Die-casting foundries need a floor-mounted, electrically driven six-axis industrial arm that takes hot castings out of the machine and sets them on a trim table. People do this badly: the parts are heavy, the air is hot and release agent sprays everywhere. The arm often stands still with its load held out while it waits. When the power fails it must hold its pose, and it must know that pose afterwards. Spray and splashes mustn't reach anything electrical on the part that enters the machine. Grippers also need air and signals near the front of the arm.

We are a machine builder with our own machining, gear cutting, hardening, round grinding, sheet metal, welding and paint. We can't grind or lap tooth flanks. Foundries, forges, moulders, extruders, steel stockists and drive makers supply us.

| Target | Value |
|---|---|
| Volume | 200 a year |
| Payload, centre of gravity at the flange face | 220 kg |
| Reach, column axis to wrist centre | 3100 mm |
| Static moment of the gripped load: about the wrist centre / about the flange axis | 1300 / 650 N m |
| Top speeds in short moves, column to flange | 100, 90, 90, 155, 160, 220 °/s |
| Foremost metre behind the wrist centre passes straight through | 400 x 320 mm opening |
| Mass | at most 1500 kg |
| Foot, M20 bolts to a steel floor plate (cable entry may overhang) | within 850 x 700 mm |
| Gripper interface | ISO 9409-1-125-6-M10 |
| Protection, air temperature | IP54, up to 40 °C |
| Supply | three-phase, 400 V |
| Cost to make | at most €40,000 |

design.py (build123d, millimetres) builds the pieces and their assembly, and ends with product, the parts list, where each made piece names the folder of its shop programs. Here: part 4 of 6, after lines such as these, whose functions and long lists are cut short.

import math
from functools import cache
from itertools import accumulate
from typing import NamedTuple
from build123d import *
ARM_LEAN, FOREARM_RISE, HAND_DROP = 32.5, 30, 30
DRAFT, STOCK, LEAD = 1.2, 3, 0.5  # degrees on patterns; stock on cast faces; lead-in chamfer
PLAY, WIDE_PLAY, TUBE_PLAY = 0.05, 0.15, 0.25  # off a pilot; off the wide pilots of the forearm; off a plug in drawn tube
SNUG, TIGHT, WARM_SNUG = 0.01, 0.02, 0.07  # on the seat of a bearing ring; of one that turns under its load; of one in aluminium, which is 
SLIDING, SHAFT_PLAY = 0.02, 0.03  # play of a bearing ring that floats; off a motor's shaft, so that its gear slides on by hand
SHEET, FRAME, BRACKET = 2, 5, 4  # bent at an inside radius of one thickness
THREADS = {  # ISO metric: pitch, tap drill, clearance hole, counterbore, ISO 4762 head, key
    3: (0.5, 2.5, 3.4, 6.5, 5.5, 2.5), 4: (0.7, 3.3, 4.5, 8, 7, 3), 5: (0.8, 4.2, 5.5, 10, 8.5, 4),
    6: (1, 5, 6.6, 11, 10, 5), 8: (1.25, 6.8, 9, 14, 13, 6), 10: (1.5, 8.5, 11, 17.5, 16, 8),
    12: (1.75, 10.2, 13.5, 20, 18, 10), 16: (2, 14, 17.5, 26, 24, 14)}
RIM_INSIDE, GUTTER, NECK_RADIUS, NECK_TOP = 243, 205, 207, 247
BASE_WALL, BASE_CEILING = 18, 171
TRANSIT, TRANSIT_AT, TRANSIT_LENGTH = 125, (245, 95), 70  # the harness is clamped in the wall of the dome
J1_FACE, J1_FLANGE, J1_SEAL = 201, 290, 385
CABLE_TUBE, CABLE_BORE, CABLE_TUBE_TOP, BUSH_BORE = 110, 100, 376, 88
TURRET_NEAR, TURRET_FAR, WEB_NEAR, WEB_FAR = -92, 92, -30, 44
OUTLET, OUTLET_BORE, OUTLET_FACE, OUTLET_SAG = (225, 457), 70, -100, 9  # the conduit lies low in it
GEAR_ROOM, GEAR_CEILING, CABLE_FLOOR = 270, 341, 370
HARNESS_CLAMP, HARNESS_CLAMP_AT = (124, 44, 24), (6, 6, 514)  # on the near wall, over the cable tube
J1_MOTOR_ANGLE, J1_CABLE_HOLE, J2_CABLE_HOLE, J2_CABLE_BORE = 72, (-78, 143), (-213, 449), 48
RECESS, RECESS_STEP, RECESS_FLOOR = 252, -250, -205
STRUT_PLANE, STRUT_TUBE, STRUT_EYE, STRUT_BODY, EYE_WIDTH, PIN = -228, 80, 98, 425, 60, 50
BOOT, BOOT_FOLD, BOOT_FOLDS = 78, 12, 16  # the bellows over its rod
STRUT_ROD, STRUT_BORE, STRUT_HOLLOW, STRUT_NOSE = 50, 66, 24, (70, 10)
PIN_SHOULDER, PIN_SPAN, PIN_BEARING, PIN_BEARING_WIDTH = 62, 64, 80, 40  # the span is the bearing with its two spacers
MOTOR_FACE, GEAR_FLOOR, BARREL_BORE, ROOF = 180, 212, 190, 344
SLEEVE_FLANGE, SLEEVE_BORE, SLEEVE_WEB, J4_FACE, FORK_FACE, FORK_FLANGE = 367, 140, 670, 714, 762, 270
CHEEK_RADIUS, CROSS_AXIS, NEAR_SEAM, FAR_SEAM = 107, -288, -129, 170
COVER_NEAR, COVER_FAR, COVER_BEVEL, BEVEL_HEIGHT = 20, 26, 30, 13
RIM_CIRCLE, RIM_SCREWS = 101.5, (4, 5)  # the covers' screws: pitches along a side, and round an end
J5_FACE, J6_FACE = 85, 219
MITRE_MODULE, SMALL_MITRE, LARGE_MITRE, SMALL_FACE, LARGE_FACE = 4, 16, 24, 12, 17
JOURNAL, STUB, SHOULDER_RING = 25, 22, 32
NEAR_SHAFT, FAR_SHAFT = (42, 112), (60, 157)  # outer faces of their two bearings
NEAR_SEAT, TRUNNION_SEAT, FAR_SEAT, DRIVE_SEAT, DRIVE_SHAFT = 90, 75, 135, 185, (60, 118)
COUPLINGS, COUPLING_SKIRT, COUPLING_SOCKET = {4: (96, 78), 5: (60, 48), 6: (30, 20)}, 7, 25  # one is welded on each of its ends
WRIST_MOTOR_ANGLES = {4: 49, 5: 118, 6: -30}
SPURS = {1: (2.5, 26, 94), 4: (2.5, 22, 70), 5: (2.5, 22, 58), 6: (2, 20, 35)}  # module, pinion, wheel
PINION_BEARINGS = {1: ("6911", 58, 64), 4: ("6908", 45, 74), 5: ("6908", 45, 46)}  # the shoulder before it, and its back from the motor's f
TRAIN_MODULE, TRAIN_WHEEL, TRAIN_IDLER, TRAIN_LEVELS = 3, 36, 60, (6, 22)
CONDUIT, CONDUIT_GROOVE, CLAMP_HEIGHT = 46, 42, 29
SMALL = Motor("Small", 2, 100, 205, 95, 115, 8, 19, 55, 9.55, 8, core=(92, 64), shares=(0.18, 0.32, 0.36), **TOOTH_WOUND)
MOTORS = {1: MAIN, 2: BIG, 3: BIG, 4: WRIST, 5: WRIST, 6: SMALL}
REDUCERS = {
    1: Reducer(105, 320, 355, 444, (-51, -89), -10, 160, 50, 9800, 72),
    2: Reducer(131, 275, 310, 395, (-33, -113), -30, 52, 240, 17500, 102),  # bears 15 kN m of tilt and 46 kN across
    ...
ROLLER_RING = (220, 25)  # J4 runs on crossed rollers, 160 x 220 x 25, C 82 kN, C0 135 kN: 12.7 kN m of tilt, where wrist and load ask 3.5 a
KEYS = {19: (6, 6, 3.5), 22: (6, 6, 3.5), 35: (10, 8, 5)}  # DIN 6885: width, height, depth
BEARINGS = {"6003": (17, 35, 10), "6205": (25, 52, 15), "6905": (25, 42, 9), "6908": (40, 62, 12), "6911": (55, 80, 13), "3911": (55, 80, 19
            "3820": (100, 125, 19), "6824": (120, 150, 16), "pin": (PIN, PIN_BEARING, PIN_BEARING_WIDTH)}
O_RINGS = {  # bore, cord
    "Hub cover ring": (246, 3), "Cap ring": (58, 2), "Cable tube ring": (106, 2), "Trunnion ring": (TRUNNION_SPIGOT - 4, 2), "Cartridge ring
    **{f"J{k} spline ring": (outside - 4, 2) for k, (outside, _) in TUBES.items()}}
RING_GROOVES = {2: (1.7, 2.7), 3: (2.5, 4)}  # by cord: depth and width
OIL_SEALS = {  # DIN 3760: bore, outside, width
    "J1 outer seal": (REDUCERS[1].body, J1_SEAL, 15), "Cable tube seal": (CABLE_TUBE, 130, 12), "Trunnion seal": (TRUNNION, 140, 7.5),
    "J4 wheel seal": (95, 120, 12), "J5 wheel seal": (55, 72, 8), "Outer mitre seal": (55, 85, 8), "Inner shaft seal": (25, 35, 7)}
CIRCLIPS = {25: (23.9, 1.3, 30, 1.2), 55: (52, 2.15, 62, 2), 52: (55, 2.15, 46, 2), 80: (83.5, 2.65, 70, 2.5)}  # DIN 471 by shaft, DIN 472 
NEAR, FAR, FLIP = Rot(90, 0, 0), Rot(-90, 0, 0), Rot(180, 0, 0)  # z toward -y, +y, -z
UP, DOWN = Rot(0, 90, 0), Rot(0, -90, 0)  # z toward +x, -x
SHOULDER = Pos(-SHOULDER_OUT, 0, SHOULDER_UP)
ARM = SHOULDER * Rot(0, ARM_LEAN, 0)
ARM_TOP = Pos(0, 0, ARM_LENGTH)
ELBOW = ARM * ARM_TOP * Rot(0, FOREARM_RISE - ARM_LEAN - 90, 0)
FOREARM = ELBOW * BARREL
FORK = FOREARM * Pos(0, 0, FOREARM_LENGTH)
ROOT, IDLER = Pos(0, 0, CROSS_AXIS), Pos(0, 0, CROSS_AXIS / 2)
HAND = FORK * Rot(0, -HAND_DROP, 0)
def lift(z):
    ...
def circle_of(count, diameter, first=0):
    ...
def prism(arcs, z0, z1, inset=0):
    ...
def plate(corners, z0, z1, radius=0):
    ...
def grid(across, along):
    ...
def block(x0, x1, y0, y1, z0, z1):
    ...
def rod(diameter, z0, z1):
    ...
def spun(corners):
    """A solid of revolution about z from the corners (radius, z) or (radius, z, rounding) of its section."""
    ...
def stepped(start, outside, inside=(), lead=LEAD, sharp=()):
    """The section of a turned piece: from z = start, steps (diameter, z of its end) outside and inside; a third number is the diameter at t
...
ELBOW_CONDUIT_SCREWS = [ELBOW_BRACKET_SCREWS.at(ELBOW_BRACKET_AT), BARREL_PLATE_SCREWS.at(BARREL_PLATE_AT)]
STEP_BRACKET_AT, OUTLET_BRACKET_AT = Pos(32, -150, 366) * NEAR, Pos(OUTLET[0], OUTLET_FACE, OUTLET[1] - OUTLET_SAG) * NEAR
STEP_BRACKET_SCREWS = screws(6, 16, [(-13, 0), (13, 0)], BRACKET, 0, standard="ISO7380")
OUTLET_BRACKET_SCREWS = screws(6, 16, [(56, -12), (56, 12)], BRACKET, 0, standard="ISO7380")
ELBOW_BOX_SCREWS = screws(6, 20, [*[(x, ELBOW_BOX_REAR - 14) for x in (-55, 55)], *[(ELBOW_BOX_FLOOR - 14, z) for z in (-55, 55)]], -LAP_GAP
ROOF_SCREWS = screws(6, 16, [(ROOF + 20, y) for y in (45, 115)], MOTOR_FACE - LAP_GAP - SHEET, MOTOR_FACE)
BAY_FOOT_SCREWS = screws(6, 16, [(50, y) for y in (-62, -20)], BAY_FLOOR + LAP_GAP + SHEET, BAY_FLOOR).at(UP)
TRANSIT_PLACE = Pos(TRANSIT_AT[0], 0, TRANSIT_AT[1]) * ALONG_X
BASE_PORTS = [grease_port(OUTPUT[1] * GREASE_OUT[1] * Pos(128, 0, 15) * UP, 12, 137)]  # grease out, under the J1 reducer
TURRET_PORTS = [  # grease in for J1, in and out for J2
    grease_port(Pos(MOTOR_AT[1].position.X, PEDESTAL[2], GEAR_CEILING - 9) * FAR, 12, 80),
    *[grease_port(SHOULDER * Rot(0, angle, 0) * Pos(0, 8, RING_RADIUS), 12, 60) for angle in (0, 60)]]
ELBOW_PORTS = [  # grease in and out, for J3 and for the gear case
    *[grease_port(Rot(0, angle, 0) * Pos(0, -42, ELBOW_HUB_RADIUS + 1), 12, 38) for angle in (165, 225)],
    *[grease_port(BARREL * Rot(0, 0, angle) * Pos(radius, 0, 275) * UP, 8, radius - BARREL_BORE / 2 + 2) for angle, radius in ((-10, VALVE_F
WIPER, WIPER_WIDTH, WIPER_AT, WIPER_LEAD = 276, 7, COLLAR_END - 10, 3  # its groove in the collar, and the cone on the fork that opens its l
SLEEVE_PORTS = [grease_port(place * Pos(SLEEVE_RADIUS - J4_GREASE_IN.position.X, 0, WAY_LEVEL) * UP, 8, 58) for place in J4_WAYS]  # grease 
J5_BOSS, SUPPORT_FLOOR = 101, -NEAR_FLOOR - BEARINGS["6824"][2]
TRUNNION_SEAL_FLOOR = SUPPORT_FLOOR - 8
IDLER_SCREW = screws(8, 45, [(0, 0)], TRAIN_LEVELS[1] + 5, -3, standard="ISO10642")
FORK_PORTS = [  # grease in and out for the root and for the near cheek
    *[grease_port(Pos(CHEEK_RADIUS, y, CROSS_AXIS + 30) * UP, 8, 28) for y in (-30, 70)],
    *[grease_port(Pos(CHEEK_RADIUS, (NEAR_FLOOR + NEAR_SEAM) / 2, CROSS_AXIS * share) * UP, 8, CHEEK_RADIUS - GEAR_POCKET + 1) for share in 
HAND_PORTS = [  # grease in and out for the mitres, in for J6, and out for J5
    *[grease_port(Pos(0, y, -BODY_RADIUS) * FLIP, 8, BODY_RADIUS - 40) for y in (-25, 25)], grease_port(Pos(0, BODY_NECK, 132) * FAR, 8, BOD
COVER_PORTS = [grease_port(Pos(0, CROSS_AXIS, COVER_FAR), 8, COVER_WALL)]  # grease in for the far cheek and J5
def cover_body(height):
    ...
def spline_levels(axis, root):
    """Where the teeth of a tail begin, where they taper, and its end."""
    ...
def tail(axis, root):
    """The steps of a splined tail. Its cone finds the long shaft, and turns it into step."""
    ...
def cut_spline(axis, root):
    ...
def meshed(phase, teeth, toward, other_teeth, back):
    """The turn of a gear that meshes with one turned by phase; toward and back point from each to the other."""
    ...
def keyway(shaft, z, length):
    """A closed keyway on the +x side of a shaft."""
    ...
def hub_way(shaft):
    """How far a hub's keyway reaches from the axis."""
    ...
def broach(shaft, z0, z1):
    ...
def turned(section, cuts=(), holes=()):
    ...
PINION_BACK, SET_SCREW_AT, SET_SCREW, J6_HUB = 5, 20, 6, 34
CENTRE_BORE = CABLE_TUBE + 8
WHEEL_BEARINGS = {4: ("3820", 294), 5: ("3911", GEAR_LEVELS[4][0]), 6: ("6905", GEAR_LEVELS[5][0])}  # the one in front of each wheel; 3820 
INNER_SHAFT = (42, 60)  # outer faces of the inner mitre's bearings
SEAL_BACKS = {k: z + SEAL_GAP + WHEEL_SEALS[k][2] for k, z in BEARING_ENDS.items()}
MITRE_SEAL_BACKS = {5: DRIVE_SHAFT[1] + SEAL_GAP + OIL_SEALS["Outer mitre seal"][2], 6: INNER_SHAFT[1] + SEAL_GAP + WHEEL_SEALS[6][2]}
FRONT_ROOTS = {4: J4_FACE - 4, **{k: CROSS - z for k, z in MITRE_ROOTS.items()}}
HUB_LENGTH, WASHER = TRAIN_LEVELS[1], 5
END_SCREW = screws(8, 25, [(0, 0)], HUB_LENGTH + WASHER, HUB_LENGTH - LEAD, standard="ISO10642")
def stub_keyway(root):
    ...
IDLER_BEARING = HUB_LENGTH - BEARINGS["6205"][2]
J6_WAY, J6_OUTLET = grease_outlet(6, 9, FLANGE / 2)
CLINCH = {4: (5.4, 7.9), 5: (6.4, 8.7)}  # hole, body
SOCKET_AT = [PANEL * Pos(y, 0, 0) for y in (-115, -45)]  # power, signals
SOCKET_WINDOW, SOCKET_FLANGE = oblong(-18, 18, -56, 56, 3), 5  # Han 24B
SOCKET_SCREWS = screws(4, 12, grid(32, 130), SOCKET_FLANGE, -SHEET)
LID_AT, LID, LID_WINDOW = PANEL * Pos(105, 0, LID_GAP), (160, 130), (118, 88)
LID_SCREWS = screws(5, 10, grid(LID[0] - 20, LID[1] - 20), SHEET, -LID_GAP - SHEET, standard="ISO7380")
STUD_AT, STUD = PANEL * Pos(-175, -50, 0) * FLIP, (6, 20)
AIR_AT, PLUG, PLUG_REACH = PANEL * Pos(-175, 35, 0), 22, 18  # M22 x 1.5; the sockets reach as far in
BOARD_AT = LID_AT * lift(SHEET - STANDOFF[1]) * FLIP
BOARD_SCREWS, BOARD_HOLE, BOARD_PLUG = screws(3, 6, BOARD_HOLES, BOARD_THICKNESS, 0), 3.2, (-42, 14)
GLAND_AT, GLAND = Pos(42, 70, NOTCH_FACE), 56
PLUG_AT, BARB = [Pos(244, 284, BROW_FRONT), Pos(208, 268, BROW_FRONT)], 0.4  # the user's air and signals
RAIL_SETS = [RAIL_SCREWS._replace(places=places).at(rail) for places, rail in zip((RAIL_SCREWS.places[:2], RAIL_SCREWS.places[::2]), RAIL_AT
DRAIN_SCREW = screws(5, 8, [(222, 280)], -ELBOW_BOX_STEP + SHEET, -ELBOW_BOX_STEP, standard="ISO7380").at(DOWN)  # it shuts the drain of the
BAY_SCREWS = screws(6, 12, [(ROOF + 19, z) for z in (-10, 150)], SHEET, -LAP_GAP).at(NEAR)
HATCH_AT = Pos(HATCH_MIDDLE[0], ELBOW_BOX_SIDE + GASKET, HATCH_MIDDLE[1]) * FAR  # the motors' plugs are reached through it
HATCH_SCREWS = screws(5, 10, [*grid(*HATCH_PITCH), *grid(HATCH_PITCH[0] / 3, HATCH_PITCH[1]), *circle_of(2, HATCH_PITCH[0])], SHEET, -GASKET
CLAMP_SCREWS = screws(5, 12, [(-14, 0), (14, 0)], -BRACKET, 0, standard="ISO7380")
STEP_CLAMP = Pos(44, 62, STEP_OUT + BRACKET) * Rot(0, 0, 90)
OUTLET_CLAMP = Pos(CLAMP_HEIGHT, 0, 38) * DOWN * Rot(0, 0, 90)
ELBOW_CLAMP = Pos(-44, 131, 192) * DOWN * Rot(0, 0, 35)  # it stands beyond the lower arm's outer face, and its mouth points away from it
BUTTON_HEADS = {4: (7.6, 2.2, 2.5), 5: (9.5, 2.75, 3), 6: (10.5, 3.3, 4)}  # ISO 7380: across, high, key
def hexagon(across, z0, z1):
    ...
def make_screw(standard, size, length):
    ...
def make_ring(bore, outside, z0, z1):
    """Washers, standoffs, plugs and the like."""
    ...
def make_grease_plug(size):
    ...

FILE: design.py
FILLINGS = [FORK * NEAR_COVER_AT * Pos(x, y) * Rot(0, 0, math.degrees(math.atan2(y - min(0, max(y, CROSS_AXIS)), x))) for x, y in RIM_SPOTS]  # x points outward


def make_filling():
    """Sealant over a screw of the near cover, struck off flush with the bevel"""
    screw = COVER_SCREWS[COVER_NEAR]
    with BuildPart() as filling:
        add(rod(THREADS[screw.size][3] - PLAY, screw.places[0].position.Z + BUTTON_HEADS[screw.size][1], COVER_NEAR))
        add(Pos(-RIM_CIRCLE, -CROSS_AXIS / 2) * cover_body(COVER_NEAR), mode=Mode.INTERSECT)
    return filling.part


@cache
def make_clinch_nut(size):
    return turned(stepped(-0.9, [(CLINCH[size][0], 0), (CLINCH[size][1], 2)], [(size, 2)], 0))


@cache
def make_nut(size, across, high):
    with BuildPart() as nut:
        add(hexagon(across, 0, high))
        remove(rod(size, 0, high))
    return nut.part


@cache
def make_bearing_ring(name, outer):
    bore, outside, width = BEARINGS[name]
    split, depth = (bore + 0.32 * (outside - bore)) / 2 + outer * PLAY, 0.04 * (outside - bore)
    track = [(split, 0.3 * width + outer * PLAY), (split - depth, 0.42 * width + outer * PLAY), (split - depth, 0.58 * width - outer * PLAY), (split, 0.7 * width - outer * PLAY)]
    seat_radius = (outside if outer else bore) / 2
    eased = seat_radius + math.copysign(LEAD, split - seat_radius)
    return turned([(seat_radius, LEAD), (eased, 0), (split, 0), *track, (split, width), (eased, width), (seat_radius, width - LEAD)])

@cache
def make_oil_seal(name):
    """A radial shaft seal with its back on z = 0, and its lip toward the grease. Its rubber rim is 0.3 larger than its seat."""
    bore, outside, width = OIL_SEALS[name]
    r, rim, wall = bore / 2, (outside + 0.3) / 2, min(2, (outside - bore) / 10)
    return turned([(r + wall, 0), (rim, 0), (rim, width), (rim - wall, width), (rim - wall, wall), (r + 2 * wall, wall), (r + 1.5 * wall, 0.8 * width), (r + wall / 2, 0.8 * width), (r - 0.3, 0.6 * width)])


def make_wiper_ring():
    """It fills its groove, and its lip runs on the fork's flange."""
    inside, outside = FORK_FLANGE / 2, WIPER / 2 + 0.3
    return turned([(inside + LEAD, 0), (outside, 0), (outside, WIPER_WIDTH), (inside + 1, WIPER_WIDTH), (inside - 0.3, WIPER_WIDTH - 1), (inside + LEAD, WIPER_WIDTH - 3)])


@cache
def make_o_ring(name):
    bore, cord = O_RINGS[name]
    with BuildPart() as ring:
        Torus((bore + cord) / 2, cord / 2)
    return ring.part


def grooved_ring(name, z):
    """An O-ring of 2 in the groove that begins at z."""
    return lift(z + RING_GROOVES[2][1] / 2) * make_o_ring(name)


@cache
def make_ring_lug():
    """DIN 46234 6-10: for M6 and a lead of 10 mm2."""
    with BuildPart() as lug:
        add([prism([(0, 0, 5.5), (8, 0, 3)], 0, LUG), lift(3) * UP * rod(7, 7, 13) & block(0, 13, -4, 4, 0, 7)])
        remove(rod(6.5, 0, LUG), lift(3) * UP * rod(4.5, 7, 13))
    return lug.part


def transit_hole(line, plug):
    """Where a cable passes the transit, whose blocks are 20 square."""
    return 20 * (2 * plug + line % 2) - 30, 20 * ((line - 1) // 2) - 30


def make_cable_transit():
    """As it is when its wedge has swollen it in the hole and round the cables."""
    with BuildPart() as transit:
        turn(stepped(0, [(TRANSIT + 2.5, TRANSIT_LENGTH)], lead=3))
        remove(*[Pos(*transit_hole(k, plug)) * rod(d, 0, TRANSIT_LENGTH) for k, power in POWER_LINES.items() for plug, d in enumerate((power, SIGNAL_CABLE))])
    return transit.part


def make_harness_clamp():
    """Its three layers grip the fourteen lines in two rows, so that none is twisted or pulled above it"""
    length, thickness, height = HARNESS_CLAMP
    with BuildPart() as clamp:
        add(plate(grid(length, thickness), -height / 2, height / 2, 3))
        remove(*[Pos(*RISER_CORES[k][plug]) * rod(d, -height, height) for k, power in POWER_LINES.items() for plug, d in enumerate((power, SIGNAL_CABLE))])
        machine(holes=HARNESS_SCREWS.clear())
    return clamp.part


def make_tube_bush():
    """Its round mouth covers the steel edge at an end of the cable tube, which is z = 0"""
    inside, outside = BUSH_BORE / 2, CABLE_BORE / 2 + 0.05
    return turned([(inside + 3, -20), (outside - 1, -20), (outside, -18), (outside, 0), (outside + 2, 0), (outside + 2, 7, 1.5), (inside, 7, 6), (inside, -8)])


def make_outlet_grommet():
    """It closes the turret's outlet round the conduit."""
    with BuildPart() as grommet:
        turn(stepped(0, [(OUTLET_BORE + 2, 20)], lead=1.5))
        remove(Pos(0, -OUTLET_SAG) * rod(CONDUIT, 0, 20))
    return grommet.part


# ---- Servo motors: the mounting face is z = 0, the shaft points to +z
def motor_levels(m):
    """The back of the flange, and the ends of the front shield, the winding, the rear shield and the brake."""
    return [-round(m.square / 10), *[-z for z in m.levels]]


def motor_bores(m):
    """Stator outside, rotor outside, journal, bearing outside, encoder."""
    return *m.core, m.shaft + 5, 2 * m.shaft + 10, round(0.48 * m.square)


def motor_plugs(m):
    """The front ends of the power and the encoder receptacle, and their diameters."""
    return [(Pos(m.square / 2 + d / 2 + 1, side * m.square / 10, -round(0.55 * m.length)), d) for side, d in ((-1, round(m.square / 6)), (1.2, 14))]


@cache
def make_motor_housing(m):
    (flange, front, winding, shield, brake), (stator, _, journal, bearing, encoder) = motor_levels(m), motor_bores(m)
    with BuildPart() as housing:
        add(plate(grid(m.square, m.square), 0, flange, m.square / 10))
        add([rod(m.spigot - PLAY, 0, 3), plate(circle_of(8, (m.square - 2) / math.cos(math.pi / 8), 22.5), flange, brake)])
        turn(stepped(brake, [(encoder + 8, -m.length)], lead=3))
        for place, d in motor_plugs(m):
            add([place * rod(d, 0, -40), place * block(-d, 0, -d / 3, d / 3, -36, -16)])
        remove(spun(stepped(3, [(journal + 1, front + 14), (bearing, front), (stator, winding), (bearing, winding - 14), (journal + 1, shield), (stator - 10, brake + 4),
                                (encoder, 4 - m.length)], lead=0)))
        machine(holes=motor_screws(m).clear())
    return housing.part


def make_stator(m):
    """Laminated iron, with the coils' heads at both ends."""
    (_, front, winding, _, _), (stator, rotor, *_), (head, back) = motor_levels(m), motor_bores(m), m.heads
    bore, inner, outer, first, last = rotor / 2 + 0.8, rotor / 2 + back, stator / 2 - back, front - head, winding + head
    return turned([(bore, first), (inner, first), (inner, front - 3, back), (outer, front - 3, back), (outer, first), (stator / 2, first),
                   (stator / 2, last), (outer, last), (outer, winding + 3, back), (inner, winding + 3, back), (inner, last), (bore, last)])


def rotor_holes(m):
    return shaft_screw(m).tap() if m.end_screw else []


def make_rotor(m):
    """With its shaft and key."""
    (_, front, winding, _, brake), (_, rotor, journal, _, _), (head, _) = motor_levels(m), motor_bores(m), m.heads
    way = keyway(m.shaft, (m.reach + PINION_BACK) / 2, m.reach - 14)
    with BuildPart() as piece:
        turn(stepped(m.reach, [(m.shaft - SHAFT_PLAY, PINION_BACK), (journal - PLAY, front - PLAY), (journal + 6, front - head), (rotor, winding + head), (journal + 6, winding + PLAY),
                               (journal - PLAY, brake + 5), (12 - PLAY, 12 - m.length)], lead=0))
        add(way.place * prism(way.arcs, 0, KEYS[m.shaft][1], 0.01))
        machine(holes=rotor_holes(m))
    return piece.part


def make_motor_bearing(m):
    return make_ring(*motor_bores(m)[2:4], 0, 14)


def make_brake(m):
    (_, _, _, shield, brake), (stator, _, journal, _, _) = motor_levels(m), motor_bores(m)
    return make_ring(journal + 0.2, stator - 10, shield, brake + 6)


def make_encoder(m):
    return make_ring(12, motor_bores(m)[4], motor_levels(m)[4], 10 - m.length)


LIDDED, TAPPED_CASES, TAPPED_CARRIERS, INPUT_COLLAR = (1, 4, 5), (2, 3, 4, 6), (1, 3), 6
J1_INPUT_TOP, J5_STUB, J6_SOCKET = J1_FACE - CENTRE_GEAR_FACE, J5_FACE - FAR_SHAFT[1], NEAR_SHAFT[1] - J6_FACE
J1_INPUT_SCREWS, J5_END_SCREW = CENTRE_GEAR_SCREWS.within(OUTPUT[1]), END_SCREW.at(lift(J5_STUB) * FLIP)
INPUT_FRONTS = {1: -60, 2: -30, 3: -30, 4: J4_FACE - FRONT_ROOTS[4], 5: -20, 6: -20}
INPUT_REARS = {1: J1_INPUT_TOP, 2: J2_FACE - WEB_FAR + PINION_BACK, 3: J3_FACE + PINION_BACK, 4: -REDUCERS[4].length, 5: J5_STUB, 6: J6_SOCKET}


def reducer_levels(axis):
    """The backs of case and carrier, the two ends of the room for bearings and discs, and the collar of the input."""
    unit = REDUCERS[axis]
    case, carrier = (-unit.length, 7 - unit.length) if axis in LIDDED else (5 - unit.length, -unit.length)
    return case, carrier, (unit.front - 9, max(case, carrier) + 2), (carrier + 8 if axis in LIDDED else -40)


def raceway(axis):
    unit = REDUCERS[axis]
    return unit.carrier - 8, unit.carrier + round((unit.body - unit.carrier) / 2)


def main_bearing(axis):
    """Outside, width and number: one ring of crossed rollers, or a pair with angular contact."""
    return (*ROLLER_RING, 1) if axis == 4 else (raceway(axis)[1], round(REDUCERS[axis].length / 7), 2)


def disc_room(axis):
    (first, last), (_, width, count) = reducer_levels(axis)[2], main_bearing(axis)
    return first - width, last + width * (count - 1)


def lid_holes(axis):
    """The driver reaches the carrier's screws through them."""
    carrier = CARRIER_SCREWS[axis].at(REDUCER_AT[axis].inverse() * CARRIER_AT[axis])
    return [Hole(p * lift(carrier.sunk + 7), "through", THREADS[carrier.size][3], 7) for p in carrier.places if axis in (4, 5)]


def reducer_holes(axis):
    """Those of the case, the carrier and the input."""
    (front, back), case, carrier = REDUCERS[axis].flange_at, CASE_SCREWS[axis], CARRIER_SCREWS[axis]
    carrier_ways = [grease_way(place, -reducer_levels(axis)[1]) for place in (GREASE_OUT.get(axis), J4_GREASE_IN if axis == 4 else None) if place]
    return ((case.tap((front - back) * (axis == 4)) if axis in TAPPED_CASES else case.clear()) + lid_holes(axis),
            (carrier.tap() if axis in TAPPED_CARRIERS else carrier.clear()) + [dowel_hole(CARRIER_DOWEL[axis], 12)] + carrier_ways,
            {1: J1_INPUT_SCREWS.tap(), 5: J5_END_SCREW.tap()}.get(axis, []))


@cache
def make_reducer_case(axis):
    unit, (case, carrier, (first, last), _), (_, race), (ring, width, _) = REDUCERS[axis], reducer_levels(axis), raceway(axis), main_bearing(axis)
    outside = [((unit.nose or unit.body) - PLAY, unit.flange_at[0]), (unit.flange, unit.flange_at[1]), (unit.body - PLAY, case)][unit.front == unit.flange_at[0]:]
    inside = [(race, unit.front - 7), (unit.carrier + 1, first), *[(ring, first - width)] * (ring > race), (race, last), (unit.carrier + 1, carrier - 2 if axis in LIDDED else case)]
    return turned(stepped(unit.front, outside, inside + [(unit.sun + PLAY, case)] * (axis in LIDDED)), holes=reducer_holes(axis)[0])


@cache
def make_reducer_carrier(axis):
    unit, (_, back, (first, last), collar), (waist, _) = REDUCERS[axis], reducer_levels(axis), raceway(axis)
    outside = [(unit.carrier - PLAY, first + PLAY), (waist - PLAY, last - PLAY), (unit.carrier - PLAY, back)]
    with BuildPart() as carrier:
        turn(stepped(0, outside, [(CABLE_TUBE + 2, back)] * (axis == 1)))
        remove(rod(unit.sun + PLAY, INPUT_FRONTS[axis] + 0.1, back), rod(unit.sun + 2 * INPUT_COLLAR + 1, collar + 0.1, collar - 10))
        machine(holes=reducer_holes(axis)[1])
    return carrier.part


@cache
def make_reducer_input(axis):
    """The input gear, whose teeth work inside the carrier."""
    unit, front, rear, collar = REDUCERS[axis], INPUT_FRONTS[axis], INPUT_REARS[axis], reducer_levels(axis)[3]
    with BuildPart() as shaft:
        add([rod(unit.sun - PLAY, front, rear), rod(unit.sun + 2 * INPUT_COLLAR, collar, collar - 9.9)])
        if axis == 1:
            remove(rod(CENTRE_BORE, front, rear))
        elif axis == 4:
            turn(stepped(front, tail(4, front), lead=0))
            cut_spline(4, front)
            remove(rod(COUPLINGS[5][0] + 2, spline_levels(4, front)[2], rear))
        elif axis == 5:
            add(rod(STUB - 0.02, rear, rear - HUB_LENGTH + LEAD))
            remove(lift(rear) * FLIP * stub_keyway(0).solid())
        else:
            bore, depth = (STUB, HUB_LENGTH + 2) if axis == 6 else (MOTORS[axis].shaft, MOTORS[axis].reach - 3)
            remove(rod(bore, rear, rear + depth), make_ring(SHOULDER_RING + 16 * (axis < 6), unit.sun, rear, rear + 4))
            broach(bore, rear, rear + depth)
        machine(holes=reducer_holes(axis)[2])
    return shaft.part


def make_main_bearing(axis):
    outside, width, _ = main_bearing(axis)
    return make_ring(raceway(axis)[0], outside, -width, 0)


def make_cycloid_disc(axis):
    (near, far), (waist, race) = disc_room(axis), raceway(axis)
    return make_ring(waist - PLAY, race - 0.5, 0, (near - far) / 2 - 1)


def make_reducer_seal(axis):
    unit = REDUCERS[axis]
    return make_ring(unit.carrier, raceway(axis)[1], unit.front - 7, unit.front - 1)


def main_bearing_places(axis):
    return [REDUCER_AT[axis] * lift(z) for z in (reducer_levels(axis)[2][0], disc_room(axis)[1])[:main_bearing(axis)[2]]]


def disc_places(axis):
    near, far = disc_room(axis)
    return [REDUCER_AT[axis] * lift(z + LEAD) for z in (far, (near + far) / 2)]


# ---- Gas spring, along x from the front pin
FRONT_PIN_PLACE = ARM * FRONT_PIN_AT
STRUT_WAY = REAR_PIN_AT.position - FRONT_PIN_PLACE.position
STRUT_AT = Plane(FRONT_PIN_PLACE.position, x_dir=STRUT_WAY, z_dir=(0, -1, 0)).location
STRUT_LENGTH, STRUT_STROKE, PISTON = STRUT_WAY.length, (-120, 20), (300, 330)
STRUT_MOUTH, STRUT_COLLAR = STRUT_BODY + STRUT_NOSE[1], STRUT_LENGTH - 96


def strut_eye(x):
    """Its bearing is pressed in between two circlips"""
    groove, width, _, _ = CIRCLIPS[PIN_BEARING]
    add(Pos(x, 0, 0) * spun(stepped(-EYE_WIDTH / 2, [(STRUT_EYE, EYE_WIDTH / 2)], lead=1.5)))
    remove(Pos(x, 0, 0) * rod(PIN_BEARING - TIGHT, -EYE_WIDTH, EYE_WIDTH), *[Pos(x, 0, 0) * side * rod(groove, PIN_BEARING_WIDTH / 2, PIN_BEARING_WIDTH / 2 + width) for side in (Rot(), FLIP)])


def make_strut_cylinder():
    with BuildPart() as cylinder:
        add(UP * spun(stepped(20, [(EYE_WIDTH - 4, 54), (STRUT_TUBE, STRUT_BODY), (STRUT_NOSE[0], STRUT_MOUTH)], lead=1)))
        remove(UP * spun(stepped(66, [(STRUT_BORE, PISTON[1] + STRUT_STROKE[1]), (STRUT_ROD + 0.1, STRUT_MOUTH)], lead=0)))
        strut_eye(0)
    return cylinder.part


def make_strut_rod():
    """It is plain and hard chromed from its piston to the collar that holds the boot."""
    with BuildPart() as piece:
        add(UP * spun(stepped(PISTON[0], [(STRUT_BORE - 0.1, PISTON[1]), (STRUT_ROD, STRUT_COLLAR), (90, STRUT_COLLAR + 16), (78, STRUT_COLLAR + 42), (56, STRUT_LENGTH - 20)], lead=1.5)))
        remove(UP * rod(STRUT_HOLLOW, PISTON[0], PISTON[0] + 200))  # more room for the gas, so that its force rises less
        strut_eye(STRUT_LENGTH)
    return piece.part


def make_strut_boot():
    """One cuff grips the cylinder's nose, and the other the rod. Its folds lie flat at a fifth of their length."""
    wall, nose, stem, end = 1.2, STRUT_NOSE[0] / 2 - 0.2, STRUT_ROD / 2 - 0.2, STRUT_MOUTH + BOOT_FOLD * BOOT_FOLDS
    folds = [(BOOT / 2 - dip, STRUT_MOUTH + BOOT_FOLD * (k + share)) for k in range(BOOT_FOLDS) for dip, share in ((0, 0.1), (0, 0.4), (8, 0.75))]
    inside = [(r - 2 * wall, z) for r, z in folds]
    with BuildPart() as boot:
        add(UP * spun([(nose, STRUT_BODY), (BOOT / 2, STRUT_BODY), *folds[1:], (folds[-1][0], STRUT_COLLAR), (stem, STRUT_COLLAR), (stem, end), *inside[::-1], (nose, STRUT_MOUTH)]))
    return boot.part


# ---- Conduit fittings and sockets
@cache
def make_conduit_clamp():
    axis = lift(CLAMP_HEIGHT) * NEAR
    with BuildPart() as clamp:
        add(axis * spun([(0, -16), (CLAMP_HEIGHT - 1, -16, 2), (CLAMP_HEIGHT - 1, -5), (CLAMP_HEIGHT - 2.5, -4), (CLAMP_HEIGHT - 2.5, 4), (CLAMP_HEIGHT - 1, 5), (CLAMP_HEIGHT - 1, 16, 2), (0, 16)]))
        add(plate(grid(40, 28), 0, CLAMP_HEIGHT - 10, 3))
        remove(axis * rod(CONDUIT, -16, 16))
        machine(holes=CLAMP_HOLES)
    return clamp.part


CLAMP_HOLES = CLAMP_SCREWS.tap(8.5)


@cache
def make_conduit_ball():
    with BuildPart() as ball:
        Sphere(CONDUIT / 2 + 9)
        remove(rod(CONDUIT_GROOVE, -40, 40))
    return ball.part


def make_conduit_gland():
    """Its barbed skirt snaps into a sheet, whose face is z = 0."""
    skirt, end, catch, head, high = GLAND / 2 - 0.1, -SHEET - 3, -SHEET - 0.1, GLAND / 2 + 4, 12
    return turned([(CONDUIT / 2, 2), (skirt - 1.2, 2), (skirt - 1.2, end), (skirt - 0.5, end), (GLAND / 2 + BARB, catch), (skirt, catch), (skirt, 0),
                   (head, 0), (head, high - 0.8), (head - 0.8, high), (CONDUIT / 2, high)])


@cache
def make_bulkhead(head, high):
    """A coupling or a socket with its dust cap. A nut holds it in a sheet, whose face is z = 0."""
    return turned(stepped(-PLUG_REACH, [(PLUG, 0), (head, high)], lead=0.8))


@cache
def make_socket():
    """A Han 24B bulkhead housing with its insert and locking levers."""
    with BuildPart() as socket:
        add([plate(grid(43, 140), 0, SOCKET_FLANGE, 4), plate(grid(43, 120), SOCKET_FLANGE, 29, 5), plate(grid(34, 104), -PLUG_REACH, 0, 3)])
        add([block(way * 21.5 - 2, way * 21.5 + 2, -45, 45, 14, 24) for way in (-1, 1)])
        remove(plate(grid(35, 112), 12, 29, 3))
        machine(holes=SOCKET_SCREWS.clear(SOCKET_FLANGE))
    return socket.part


LINK_AT = {1: Pos(), 2: Pos(), 3: ELBOW, 4: ELBOW, 5: ELBOW, 6: ELBOW}  # the castings that hold the motors
REDUCER_AT = {k: frame * OUTPUT[k] for k, frame in {1: Pos(), 2: SHOULDER, 3: ELBOW, 4: FOREARM, 5: FORK, 6: HAND}.items()}
MOTOR_PLACE = {k: LINK_AT[k] * MOTOR_AT[k] for k in MOTORS}
HOUSING_AT = {k: MOTOR_PLACE[k] * Rot(0, 0, side) for k, side in {1: 180, 2: -90, 3: 0, 4: 90, 5: 90, 6: 180}.items()}  # turned for their receptacles
ROTOR_TURNS = {1: -meshed(0, SPURS[1][2], J1_MOTOR_ANGLE, SPURS[1][1], J1_MOTOR_ANGLE + 180), 2: 0, 3: 0,
               **{k: meshed(0, SPURS[k][2], angle, SPURS[k][1], angle + 180) for k, angle in WRIST_MOTOR_ANGLES.items()}}
ROTOR_AT = {k: MOTOR_PLACE[k] * Rot(0, 0, ROTOR_TURNS[k]) for k in MOTORS}


def train_turns(teeth, toward):
    """The turns of a cross shaft, the idler and the last wheel; toward points from the shaft to the wrist centre."""
    first = 180 / teeth
    idler = meshed(first, TRAIN_WHEEL, toward, TRAIN_IDLER, toward + 180)
    return [Rot(0, 0, angle) for angle in (first, idler, meshed(idler, TRAIN_IDLER, toward, TRAIN_WHEEL, toward + 180))]


NEAR_TURNS, FAR_TURNS = train_turns(SMALL_MITRE, 90), train_turns(LARGE_MITRE, -90)
FRONT_TURN = Rot(0, 0, meshed(NEAR_TURNS[2].orientation.Z, SMALL_MITRE, 90 + HAND_DROP, SMALL_MITRE, 270))
DRIVE_AT, FAR_AT = FORK * ROOT * FLIP, FORK * ROOT * FAR
CARTRIDGE_AT = [FORK * ROOT * NEAR, HAND * NEAR, HAND]  # in the fork's root, the trunnion, before the J6 reducer
CARTRIDGE_COPIES = ["Near cartridge-1", "Trunnion-1", "Near cartridge-2"]
SMALL_MITRE_AT = [CARTRIDGE_AT[0] * NEAR_TURNS[0], FORK * NEAR * NEAR_TURNS[2], HAND * FRONT_TURN]
WHEEL_AT = [SMALL_MITRE_AT[0] * lift(NEAR_SHAFT[1]), SMALL_MITRE_AT[1] * lift(NEAR_SHAFT[1]), FAR_AT * FAR_TURNS[0] * lift(FAR_SHAFT[1]), FORK * FAR * FAR_TURNS[2] * lift(FAR_SHAFT[1])]
IDLER_PLACES = [FORK * IDLER_AT[0] * NEAR_TURNS[1], FORK * IDLER_AT[1] * FAR_TURNS[1]]
CARRIER_AT = {**REDUCER_AT, 2: ARM * OUTPUT[2], 3: ARM * ARM_TOP * OUTPUT[3], 5: HAND * OUTPUT[5]}
INPUT_AT = {**REDUCER_AT, 5: WHEEL_AT[3] * lift(J5_STUB) * FLIP, 6: REDUCER_AT[6] * FRONT_TURN}
PIN_PLACES = [FRONT_PIN_PLACE, REAR_PIN_AT]
HUB_COVER_AT = ARM * ARM_TOP * NEAR * lift(-RECESS_STEP)
LUG_PLACES = [STUD_AT * lift(SHEET), EARTH_SCREW.places[0] * lift(-EARTH_SCREW.grip) * Rot(0, 0, -90)]
CLAMP_AT = [OUTLET_BRACKET_AT * OUTLET_CLAMP, STEP_BRACKET_AT * STEP_CLAMP, *[ARM * place * lift(BRACKET) for place in ARM_PLATE_AT],
            ELBOW * ELBOW_BRACKET_AT * ELBOW_CLAMP, ELBOW * BARREL_PLATE_AT * lift(BRACKET)]
PLATE_AT = [ARM * ARM_PLATE_AT[0], ARM * ARM_PLATE_AT[1] * lift(BRACKET) * FLIP]


def gathered(*sets):
    return sets[0]._replace(places=[place for s in sets for place in s.places])


def plug_places(size):
    """The body and the place of each grease plug; they are set with thread sealant."""
    links = (("base", Pos(), BASE_PORTS), ("turret", Pos(), TURRET_PORTS), ("elbow", ELBOW, ELBOW_PORTS), ("elbow", FOREARM, SLEEVE_PORTS),
             ("fork", FORK, FORK_PORTS), ("fork", FORK * FAR_COVER_AT, COVER_PORTS), ("hand", HAND, HAND_PORTS), ("flange", HAND, [J6_OUTLET]))
    return [(body, frame * port.place * lift(-size / 4)) for body, frame, ports in links for port in ports if port.d == size]


GREASE_PLUGS = {"Large grease plug": 12, "Grease plug": 8}
SEAL_SEATS = {  # the place of each oil seal's back, and the piece that holds it
    "J1 outer seal": [(lift(NECK_TOP) * FLIP, "Base-1")], "Cable tube seal": [(lift(GEAR_CEILING + 12) * FLIP, "Turret-1")], "Trunnion seal": [(FORK * NEAR * lift(TRUNNION_SEAL_FLOOR), "Fork-1")],
    "J4 wheel seal": [(FOREARM * lift(SEAL_BACKS[4]) * FLIP, "Adapter ring-1")], "J5 wheel seal": [(FOREARM * lift(SEAL_BACKS[5]) * FLIP, "J4 wheel-1")],
    "Outer mitre seal": [(DRIVE_AT * lift(MITRE_SEAL_BACKS[5]) * FLIP, "Drive cartridge-1")],
    "Inner shaft seal": [(FOREARM * lift(SEAL_BACKS[6]) * FLIP, "J5 wheel-1"), (DRIVE_AT * lift(MITRE_SEAL_BACKS[6]) * FLIP, "Outer mitre-1")]}
BULKHEAD_AT = [AIR_AT, *[ELBOW * place for place in PLUG_AT]]
SCREWS = {  # name: body, screws. Socket heads are class 12.9; all go in with thread locker
    **{f"J{k} motor screw": ("turret" if k < 3 else "elbow", motor_screws(m).at(MOTOR_PLACE[k])) for k, m in MOTORS.items()},
    **{f"J{k} case screw": (body, CASE_SCREWS[k].at(REDUCER_AT[k])) for k, body in enumerate(("turret", "turret", "elbow", "fork", "fork", "hand"), 1)},
    **{f"J{k} carrier screw": (body, CARRIER_SCREWS[k].at(CARRIER_AT[k])) for k, body in enumerate(("base", "arm", "arm", "elbow", "hand", "flange"), 1)},
    **{f"J{k} pinion screw": (f"J{k} rotor", shaft_screw(MOTORS[k]).at(ROTOR_AT[k])) for k in PINION_BEARINGS},
    "J6 set screw": ("J6 rotor", Screws(SET_SCREW, SET_SCREW, [ROTOR_AT[6] * Pos(hub_way(SMALL.shaft) - 0.3 + SET_SCREW, 0, SET_SCREW_AT) * UP], 0, 0, "ISO4026")),
    "Cable tube screw": ("base", TUBE_SCREWS), "Centre gear screw": ("J1 gear", CENTRE_GEAR_SCREWS), "Hood screw": ("base", gathered(*HOOD_SCREWS)),

    "Socket screw": ("base", gathered(*map(SOCKET_SCREWS.at, SOCKET_AT))), "Lid screw": ("base", LID_SCREWS.at(LID_AT)), "Board screw": ("base", BOARD_SCREWS.at(BOARD_AT)),
    "Turret box screw": ("turret", TURRET_BOX_SCREWS), "Shoulder box screw": ("turret", SHOULDER_BOX_SCREWS),
    "Harness screw": ("turret", HARNESS_SCREWS.at(HARNESS_CLAMP_PLACE)), "Turret hatch screw": ("turret", TURRET_HATCH_SCREWS.at(HAND_HOLE_AT)),
    "Front pin screw": ("arm", PIN_SCREWS["front"].at(FRONT_PIN_PLACE)), "Rear pin screw": ("turret", PIN_SCREWS["rear"].at(REAR_PIN_AT)),
    "Ring screw": ("elbow", RING_SCREWS.at(FOREARM)), "Sleeve screw": ("elbow", SLEEVE_SCREWS.at(FOREARM)),
    "Drive cartridge screw": ("fork", DRIVE_CARTRIDGE_SCREWS.at(DRIVE_AT)), "Far cartridge screw": ("fork", FAR_CARTRIDGE_SCREWS.at(FAR_AT)),
    "Near cartridge screw": ("fork", NEAR_CARTRIDGE_SCREWS.at(CARTRIDGE_AT[0])), "Trunnion screw": ("hand", TRUNNION_SCREWS.at(CARTRIDGE_AT[1])), "Front cartridge screw": ("hand", NEAR_CARTRIDGE_SCREWS.at(CARTRIDGE_AT[2])),
    "Earth screw": ("base", EARTH_SCREW), "Stop screw": ("base", STOP_SCREWS), "Hatch screw": ("elbow", HATCH_SCREWS.at(ELBOW * HATCH_AT)),
    "Idler screw": ("fork", gathered(*map(IDLER_SCREW.at, IDLER_PLACES))), "Wheel screw": (None, gathered(*map(END_SCREW.at, WHEEL_AT))),
    "Near cover screw": ("fork", COVER_SCREWS[COVER_NEAR].at(FORK * NEAR_COVER_AT)), "Far cover screw": ("fork", COVER_SCREWS[COVER_FAR].at(FORK * FAR_COVER_AT)),
    "Elbow box screw": ("elbow", ELBOW_BOX_SCREWS.at(ELBOW)), "Roof screw": ("elbow", ROOF_SCREWS.at(ELBOW)), "Rail screw": ("elbow", gathered(*RAIL_SETS).at(ELBOW)),
    "Bay screw": ("elbow", BAY_SCREWS.at(ELBOW)), "Bay foot screw": ("elbow", BAY_FOOT_SCREWS.at(ELBOW)), "Drain screw": ("elbow", DRAIN_SCREW.at(ELBOW)),
    "Bracket screw": (None, gathered(OUTLET_BRACKET_SCREWS.at(OUTLET_BRACKET_AT), STEP_BRACKET_SCREWS.at(STEP_BRACKET_AT), gathered(*ARM_PLATE_SCREWS).at(ARM), gathered(*ELBOW_CONDUIT_SCREWS).at(ELBOW))),
    "Clamp screw": (None, gathered(*map(CLAMP_SCREWS.at, CLAMP_AT)))}

BEARING_SEATS = {  # place, shaft, housing
    "6003": [(FOREARM * lift(GEAR_FLOOR - 10), "J6 wheel-1", "Elbow housing-1")],
    "3820": [(FOREARM * lift(WHEEL_BEARINGS[4][1]), "J4 wheel-1", "Adapter ring-1")],
    "3911": [(FOREARM * lift(WHEEL_BEARINGS[5][1]), "J5 wheel-1", "J4 wheel-1")],
    "6824": [(FORK * NEAR * lift(SUPPORT_FLOOR), "Trunnion-1", "Fork-1")],
    "6905": [(FOREARM * lift(WHEEL_BEARINGS[6][1]), "J6 wheel-1", "J5 wheel-1"), *[(DRIVE_AT * lift(z), "Inner mitre-1", "Outer mitre-1") for z in (INNER_SHAFT[0], INNER_SHAFT[1] - 9)]],
    "6908": [(MOTOR_PLACE[k] * lift(PINION_BEARINGS[k][2]), f"J{k} pinion-1", f"J{k} pinion sleeve-1") for k in (4, 5)],
    "6911": [*[(DRIVE_AT * lift(z), "Outer mitre-1", "Drive cartridge-1") for z in (DRIVE_SHAFT[0], DRIVE_SHAFT[1] - 13)], (MOTOR_PLACE[1] * lift(PINION_BEARINGS[1][2]), "J1 pinion-1", "Turret-1")],
    "6205": [*[(place * lift(z), f"Small mitre-{k}", cartridge) for k, (place, cartridge) in enumerate(zip(CARTRIDGE_AT, CARTRIDGE_COPIES), 1) for z in (NEAR_SHAFT[0], NEAR_SHAFT[1] - 15)],
             *[(FAR_AT * lift(z), "Large mitre-1", "Far cartridge-1") for z in (FAR_SHAFT[0], FAR_SHAFT[1] - 15)],
             *[(place * lift(IDLER_BEARING), f"Idler pin-{k}", f"Idler-{k}") for k, place in enumerate(IDLER_PLACES, 1)]],
    "pin": [(place * lift(-PIN_BEARING_WIDTH / 2), pin, eye) for place, pin, eye in zip(PIN_PLACES, ("Front pin-1", "Rear pin-1"), ("Strut cylinder-1", "Strut rod-1"))]}
KEY_SEATS = [(place * stub_keyway(0).place, shaft) for place, shaft in zip(
    [*WHEEL_AT, SMALL_MITRE_AT[2] * lift(NEAR_SHAFT[1])], ("Small mitre-1", "Small mitre-2", "Large mitre-1", "J5 input-1", "Small mitre-3"))]
LID_CAPS = [REDUCER_AT[4] * hole.place for hole in lid_holes(4)]


def fitted(name):
    s = SCREWS[name][1]
    return [place * make_screw(s.standard, s.size, s.length) for place in s.places]


def rings(name, outer):
    return [place * make_bearing_ring(name, outer) for place, _, _ in BEARING_SEATS[name]]


def washers(name):
    s = SCREWS[name][1]
    return each([place * lift(-s.washer[2]) for place in s.places], make_ring(*s.washer[:2], 0, s.washer[2]))


def oil_seals(name):
    return [place * make_oil_seal(name) for place, _ in SEAL_SEATS[name]]


def grease_plugs(size):
    return [place * make_grease_plug(size) for _, place in plug_places(size)]


def motors(m, make, places=HOUSING_AT):
    piece = make(m)
    return [places[k] * piece for k in MOTORS if MOTORS[k] is m]


def motor_bearings(m):
    return [MOTOR_PLACE[k] * lift(z) * make_motor_bearing(m) for k in MOTORS if MOTORS[k] is m for z in (motor_levels(m)[1], motor_levels(m)[2] - 14)]


def each(places, piece):
    return [place * piece for place in places]


# ---- The harness: points of a way are (body, point, direction)
def at(frame, *point):
    return (frame * Pos(*point)).position


def toward(frame, *way):
    return (at(frame, *way) - frame.position).normalized()


def way(body, frame, *steps):
    """Points (x, y, z, and the three of a direction) in a frame."""
    return [(body, at(frame, *step[:3]), toward(frame, *step[3:])) for step in steps]


def through_clamp(body, k, sense):
    return way(body, CLAMP_AT[k], *[(0, sense * y, CLAMP_HEIGHT, 0, sense, 0) for y in (-20, 20)])


def lined_up(point):
    return Plane(point[1], z_dir=point[2]).location


BALLS = [("lower ball", Vector(-255, -411, 669), Vector(0.5, 0.1, 1).normalized()), ("upper ball", at(ARM, 67, -353, 1193), toward(ARM, 0, 0.15, 1))]
# The conduit's free loops are 765 and 710 long; J2 and J3 draw their clamps 695 and 460 apart at most.
# The upper loop stands so high that over all of J3's range it stays outside the lower arm, and needn't bend tighter than R 140
CONDUIT_WAY = [
    ("turret", Vector(OUTLET[0], -70, OUTLET[1] - OUTLET_SAG), Vector(0, -1, 0)), *through_clamp("turret", 0, -1), ("turret", Vector(208, -198, 440), Vector(-1, -1, -0.15)),
    ("turret", Vector(168, -215, 434), Vector(-1, 0, -0.13)), *through_clamp("turret", 1, 1),
    ("turret", Vector(-95, -289, 435), Vector(-1, -0.7, 0.1)), ("turret", Vector(-261, -415, 524), Vector(-0.4, -0.3, 1)),
    BALLS[0], *through_clamp("arm", 2, 1), *through_clamp("arm", 3, 1), BALLS[1],
    *way("arm", ARM, (41, -333, 1281, -0.65, 0.3, 1), (-1, -318, 1326, -1, 0.3, 0.7)), *way("elbow", ELBOW, (226, -328, 144, -0.05, -0.45, 1), (179, -375, 260, -0.65, -0.1, 1)),
    *through_clamp("elbow", 4, 1), *way("elbow", ELBOW, (81, -264, 411, -0.5, 1, 0.05)),
    *through_clamp("elbow", 5, 1), *way("elbow", ELBOW, (3, 23, 333, 0.1, 1, -0.6), (17, 79, 248, 0.15, 0.15, -1)),
    ("elbow", at(ELBOW * GLAND_AT, 0, 0, 16), toward(ELBOW, 0, 0, -1)), ("elbow", at(ELBOW * GLAND_AT, 0, 0, 2), toward(ELBOW, 0, 0, -1))]


def bundled(way, offset):
    """A core of a bundle: the way, shifted across itself by (x, y)."""
    side, points = Vector(0, 3, 1), []
    for body, point, heading in way:
        side = (side - heading * side.dot(heading)).normalized()
        points.append((body, point + side * offset[0] + heading.cross(side) * offset[1], heading))
    return points


def plugged(axis, plug, end):
    """The last straight of a cable, into the front (-1) or the back (1) of a motor's receptacle."""
    return way("turret" if axis < 3 else "elbow", HOUSING_AT[axis] * motor_plugs(MOTORS[axis])[plug][0], *[(0, 0, -20 - end * z, 0, 0, end) for z in (40, 20)])


def trunk(line, plug, start):
    """From a place on the base's panel through the transit, round the slack loop and up the J1 tube to its clamp, and along the conduit if it is for the elbow."""
    (x, y), half = RISER_CORES[line][plug], HARNESS_CLAMP[2] / 2 + 2
    points = way("base", start, (0, 0, -PLUG_REACH, 0, 0, -1), (0, 0, -70, 0, 0, -1))
    points += way("base", TRANSIT_PLACE, *[(*transit_hole(line, plug), z, 0, 0, -1) for z in (TRANSIT_LENGTH + 10, -10)])
    clamped = way("turret", HARNESS_CLAMP_PLACE, (0, 0, -half, 0, 0, 1), (0, 0, half, 0, 0, 1))
    points += bundled(way("base", Pos(), *SLACK_LOOP)[::-1], (y, -x))[::-1] + bundled(clamped + way("turret", Pos(), *ARCH) * (line > 2), (y, -x))
    if line < 3:
        return points + bundled(way("turret", Pos(), *LAST_WAYS[line]), (0, 12 * plug))
    points += bundled(way("turret", Pos(), OUTLET_WAY) + CONDUIT_WAY[:-1], CONDUIT_CORES[line][plug])
    return points + way("elbow", ELBOW * (Pos(-12 * plug, 0, 15 * plug) if line == 3 else Pos(0, 10 * plug, 0)), *LAST_WAYS[line])


def harness(line, plug):
    """To the power (0) or encoder (1) receptacle of a motor, or to the user's air coupling (0) or socket (1)."""
    if line == USER:
        return trunk(line, plug, (AIR_AT, SOCKET_AT[1] * Pos(-10, 48))[plug]) + way("elbow", ELBOW * PLUG_AT[plug], (0, 0, -PLUG_REACH - 20, 0, 0, 1), (0, 0, -PLUG_REACH, 0, 0, 1))
    return trunk(line, plug, SOCKET_AT[plug] * Pos(0, 17 * (line - 3.5))) + plugged(line, plug, 1 if line == 3 else -1)


USER = 7  # the line after the six motors'
POWER_LINES, SIGNAL_CABLE, EARTH_LEAD = {1: 15, 2: 17, 3: 17, 4: 11, 5: 11, 6: 9, USER: 10}, 6.5, 6  # diameters; the user's is an air hose
RISER_CORES = {1: ((-19, 10), (-38, 10)), 2: ((-2, 10), (-31, 10)), 3: ((-28, -10), (15, -10)), 4: ((3, -10), (39, 10)), 5: ((-11, -10), (26, -10)), 6: ((12, 10), (32, 10)), USER: ((23, 10), (37, -10))}
SLACK_LOOP = [  # from the transit to the clamp each line has 1300 free or more, so that J1 twists it by 140 degrees a metre at most
    (115, -85, 70, -0.6, -1, 0), (-30, -180, 60, -1, 0, 0), (-223, -3, 59, -0.05, 1, -0.05), (-74, 186, 33, 1, -0.15, 0), (26, 74, 61, 0, -1, 0.35),
    *[(0, 0, z, 0, 0, 1) for z in (BASE_CEILING - 5, CABLE_TUBE_TOP - 10)]]
ARCH, OUTLET_WAY = [(85, 7, 601, 1, 0.1, 0), (180, 12, 545, 0.7, 0, -1)], (229, -20, 470, -0.05, -0.95, -1)  # from the clamp to the conduit
CONDUIT_CORES = {3: ((0, -9.5), (-1, 14.5)), 4: ((-12.5, -1.5), (6.5, 3.5)), 5: ((-2.5, 5), (-7.5, 12.5)), 6: ((6.5, 11.5), (13, 6.5)), USER: ((12.5, -3), (-12.5, 7.5))}
LAST_WAYS = {  # to each plug; they don't flex, and lie in bends of about three diameters
    1: [(-41, 14, 579, -1, -0.1, 0.65), (-101, 7, 581, -1, -0.2, -0.5), (-135, -4, 517, 0.05, -0.1, -1), (-112, -6, 430, 0.4, 0.15, -1), (-85, 56, 375, 0.1, 1, -0.05), (-70, 135, 426, 0, 0.35, 1)],
    2: [(-36, 14, 591, -1, 0, 0.5), (-94, 12, 590, -1, -0.05, -0.55), (-137, 2, 520, -0.2, -0.2, -1), (-164, 12, 460, -1, 0.6, -0.9), (-200, 61, 442, -0.4, 1, 0.1), (-258, 110, 484, -1, -0.1, 0.95),
        (-312, 137, 541, -0.75, 1, 0.9)],
    3: [(65, 104, 73, 0.8, 1, -0.4), (108, 234, 115, 0, 1, -0.1), (109, 288, 64, 0, 0.1, -1)],
    4: [(57, 89, 81, 0.4, 0.7, -1), (123, 216, 119, 0.8, 0.5, 1), (236, 205, 179, 1, -0.6, -0.3)],
    5: [(57, 97, 79, 0.1, 1, -0.4), (55, 192, 108, 0.3, 1, 1), (131, 203, 176, 1, -0.6, 0)],
    6: [(62, 50, 71, 1, -0.8, -0.6), (97, 24, 74, 1, -0.7, 0.9), (134, 14, 148, 1, -0.1, 0.7), (173, 3, 150, 1, -0.6, -0.5)],
    USER: [(54, 100, 84, 0.3, 1, -0.1), (75, 225, 105, 0.6, 0.7, 0.4), (170, 262, 140, 1, 0.1, 0.3)]}


# ---- Words of the product
YELLOW, WHITE, BLACK, STEEL = "#f2ac18 paint", "#e9e8e8 paint", "blackened steel", "steel"
IRON, ALLOY, GEAR_STEEL, SHEET_STEEL = "ductile iron", "aluminium A356", "case-hardening steel 16MnCr5", "steel DC01"
SHAFTS = {4: "Outer", 5: "Middle", 6: "Inner"}
GAS_SPRING = f"nitrogen gas spring with bellows, rod {STRUT_ROD}, charged to 130 bar: 25 kN out, 35 kN in, 140 mm stroke"


def copies(name, first=1, last=None):
    return [f"{name}-{k}" for k in range(first, (last or first) + 1)]


def ones(*names):
    return [f"{name}-1" for name in names]


def screw_copies(name):
    return copies(name, 1, len(SCREWS[name][1].places))


def motor_copies(axis):
    """Housing, stator, rotor, the two bearings, brake and encoder."""
    m = MOTORS[axis]
    k = [j for j in MOTORS if MOTORS[j] is m].index(axis) + 1
    return [f"{m.name} {part}-{n}" for part, n in (("motor housing", k), ("stator", k), ("rotor", k), ("motor bearing", 2 * k - 1), ("motor bearing", 2 * k), ("brake", k), ("encoder", k))]


def case_copies(axis):
    return ones(f"J{axis} case", f"J{axis} oil seal") + copies(f"J{axis} main bearing", 1, main_bearing(axis)[2])


def carrier_copies(axis):
    return ones(f"J{axis} carrier") + copies(f"J{axis} cycloid disc", 1, 2)


def reducer_copies(axis):
    return case_copies(axis) + carrier_copies(axis) + ones(f"J{axis} input")


def shaft_copies(axis):
    return ones(f"J{axis} wheel", f"{SHAFTS[axis]} shaft") + copies(f"{SHAFTS[axis]} coupling", 1, 2) + copies(f"J{axis} spline ring", 1, 2)


def bearing_copies(name, k=1):
    return [f"Inner ring {name}-{k}", f"Outer ring {name}-{k}"]


def listed(vector):
    return [round(v, 4) for v in vector]


def threads_of(holes):
    return [{"male": False, "d": h.d, "pitch": h.pitch_and_core()[0], "from": listed(h.place.position), "to": listed(at(h.place, 0, 0, -(h.thread or h.depth)))} for h in holes if h.kind == "tapped"]


def bought(name, finish, grams=None, material="steel", holes=()):
    return {"bought": name, "finish": finish, "material": material, **({"grams": round(grams)} if grams else {}), **({"threads": threads_of(holes)} if threads_of(holes) else {})}


def threaded(name, finish, d, pitch, end, material="steel"):
    """A bought piece whose thread runs from z = 0 to end: down for a male one, and up for a nut."""
    return {**bought(name, finish, material=material), "threads": [{"male": end < 0, "d": d, "pitch": pitch, "from": [0, 0, 0], "to": [0, 0, end]}]}


def motor_pieces(m):
    housing, stator, rotor = m.shares
    name = f"servo motor {m.kilowatts} kW {m.torque} N m 400 V, 4000 rpm at most, with 24 V brake{f' of {m.hold} N m' if m.hold else ''} and absolute encoder, IP67 with sealed plugs"
    return {f"{m.name} {part}": bought(name, finish, 1000 * m.kilos * share, material, rotor_holes(m) * (part == "rotor")) for part, finish, share, material in (
        ("motor housing", "black paint", housing, "aluminium"), ("stator", "copper", stator, "steel"), ("rotor", STEEL, rotor, "steel"), ("motor bearing", STEEL, 0.015, "steel"),
        ("brake", "zinc steel", 0.1, "steel"), ("encoder", "green plastic", 0.01, "PC"))}


def reducer_pieces(axis):
    unit, (case, carrier, shaft) = REDUCERS[axis], reducer_holes(axis)
    name = f"{'hollow ' * (axis in (1, 4))}cycloidal reducer {unit.ratio}:1 {unit.torque} N m{', sealed, on crossed rollers' * (axis == 4)}"
    parts = [("case", YELLOW if axis < 4 else WHITE, make_reducer_case, 1, case), ("carrier", STEEL, make_reducer_carrier, 1, carrier), ("input", STEEL, make_reducer_input, 1, shaft),
             ("main bearing", "chrome", make_main_bearing, main_bearing(axis)[2], ()), ("cycloid disc", BLACK, make_cycloid_disc, 2, ())]
    share = 1000 * unit.kilos / sum(count * make(axis).volume for _, _, make, count, _ in parts)
    return {**{f"J{axis} {part}": bought(name, finish, share * make(axis).volume, holes=holes) for part, finish, make, _, holes in parts},
            f"J{axis} oil seal": bought(name, "brown rubber", material="rubber FKM")}


def hinge(name, on, moves, frame, travel=None):
    return {"name": name, "type": "hinge", "on": on, "moves": moves, "at": listed(frame.position), "axis": listed(toward(frame, 0, 0, 1)), **({"range": travel} if travel else {})}


def gears(follows, drive, ratio, follower, driver):
    return {"follows": follows, "drive": drive, "ratio": ratio, "between": [follower, driver]}


def reduction(follows, axis, way, output):
    return {**gears(follows, f"J{axis}", way * REDUCERS[axis].ratio, f"J{axis} input-1", f"J{axis} {output}-1"), "unit": True}


def put(what, frame, travel, way=(0, 0, 1)):
    """A step of the order: it comes from the frame's +z, or from the way given."""
    return {"put": [what] if isinstance(what, str) else what, "from": listed(toward(frame, *way)), "travel": travel}


def put_along(what, frame, *moves):
    """A step whose way has corners: the moves lead from its place outward."""
    return {"put": [what] if isinstance(what, str) else what, "path": [listed(at(frame, *move) - frame.position) for move in moves]}


def group(name, first, *steps):
    return {"group": name, "steps": [{"put": [first] if isinstance(first, str) else first}, *steps]}


def drive_in(name, first=1, last=None, beyond=10):
    s = SCREWS[name][1]
    return put(copies(name, first, last or len(s.places)), s.places[first - 1], s.length + s.sunk + beyond)


def key_in(k):
    return put_along(f"Stub key-{k}", KEY_SEATS[k - 1][0], (0, 0, 8), (-20, 0, 0))


def seal_in(name, travel, way=1, k=1):
    """It comes from the side of its lip (1) or of its back (-1)."""
    return put(f"{name}-{k}", SEAL_SEATS[name][k - 1][0], travel, (0, 0, way))


def bulkhead_in(copy, k):
    """In the elbow box its nut comes in by the hatch."""
    nut = put(f"Panel nut-{k}", BULKHEAD_AT[k - 1] * FLIP, 25) if k == 1 else put_along(f"Panel nut-{k}", ELBOW, (0, 0, -130), (0, 90, 0))
    return [put(copy, BULKHEAD_AT[k - 1], 30), nut]


def motor_in(axis):
    """With its pinion, if it has one."""
    name, place, geared = f"J{axis} pinion", ROTOR_AT[axis], []
    if axis in PINION_BEARINGS:
        geared = [group(name, f"{name}-1", put(PINION_RINGS[axis], place * FLIP, 100)),
                  group(f"J{axis} motor", motor_copies(axis), put(f"@{name}", place, 90), put(f"{name} washer-1", place, 70), drive_in(f"{name} screw", beyond=70))]
    elif axis in SPURS:
        geared = [group(f"J{axis} motor", motor_copies(axis), put(f"{name}-1", place, 90), drive_in(f"J{axis} set screw"))]
    return [*geared, put(f"@J{axis} motor" if geared else motor_copies(axis), MOTOR_PLACE[axis] * FLIP, 330), drive_in(f"J{axis} motor screw")]


def wheel_fittings(axis):
    """The bearing in front of a wheel, and the O-ring of its spline."""
    return [put(bearing_copies(WHEEL_BEARINGS[axis][0]), FOREARM, 130), put(f"J{axis} spline ring-1", FOREARM, 80)]


def cartridge_group(name, cartridge, shim_copy, place, first_bearing, shaft, key):
    return group(name, cartridge, put(shim_copy, place * FLIP, 90), put(bearing_copies("6205", first_bearing), place * FLIP, 30), put(bearing_copies("6205", first_bearing + 1), place, 30),
                 put(shaft, place * FLIP, 150), key_in(key))


def train_in(idler, *wheels):
    """An idler on its pin, and the wheel on each side of it."""
    place = IDLER_PLACES[idler - 1]
    return [group(f"idler {idler}", f"Idler-{idler}", put(bearing_copies("6205", 8 + idler), place, 30), put(f"Idler circlip-{idler}", place, 15), put(f"Idler pin-{idler}", place * FLIP, 40)),
            put(f"@idler {idler}", place, 50), put([f"Train wheel-{k}" for k in wheels], place, 50), put([f"End washer-{k}" for k in (*wheels, 4 + idler)], place, 20), drive_in("Idler screw", idler, idler), drive_in("Wheel screw", *wheels)]


def cover_on(side, gasket, place):
    return [put(f"Gasket-{gasket}", place, 20), put(f"{side} cover-1", place, 40), drive_in(f"{side} cover screw")]


def clamp_in(k, bracket, place):
    """A conduit clamp is screwed to its bracket, and this to the casting."""
    return [group(f"clamp {k}", bracket, put(f"Conduit clamp-{k}", CLAMP_AT[k - 1], 20), drive_in("Clamp screw", 2 * k - 1, 2 * k)), put(f"@clamp {k}", place, 30), drive_in("Bracket screw", 2 * k - 1, 2 * k)]


def cable(d, finish, points):
    return {"d": d, "finish": finish, "through": [[body, listed(point), listed(heading)] for body, point, heading in points]}
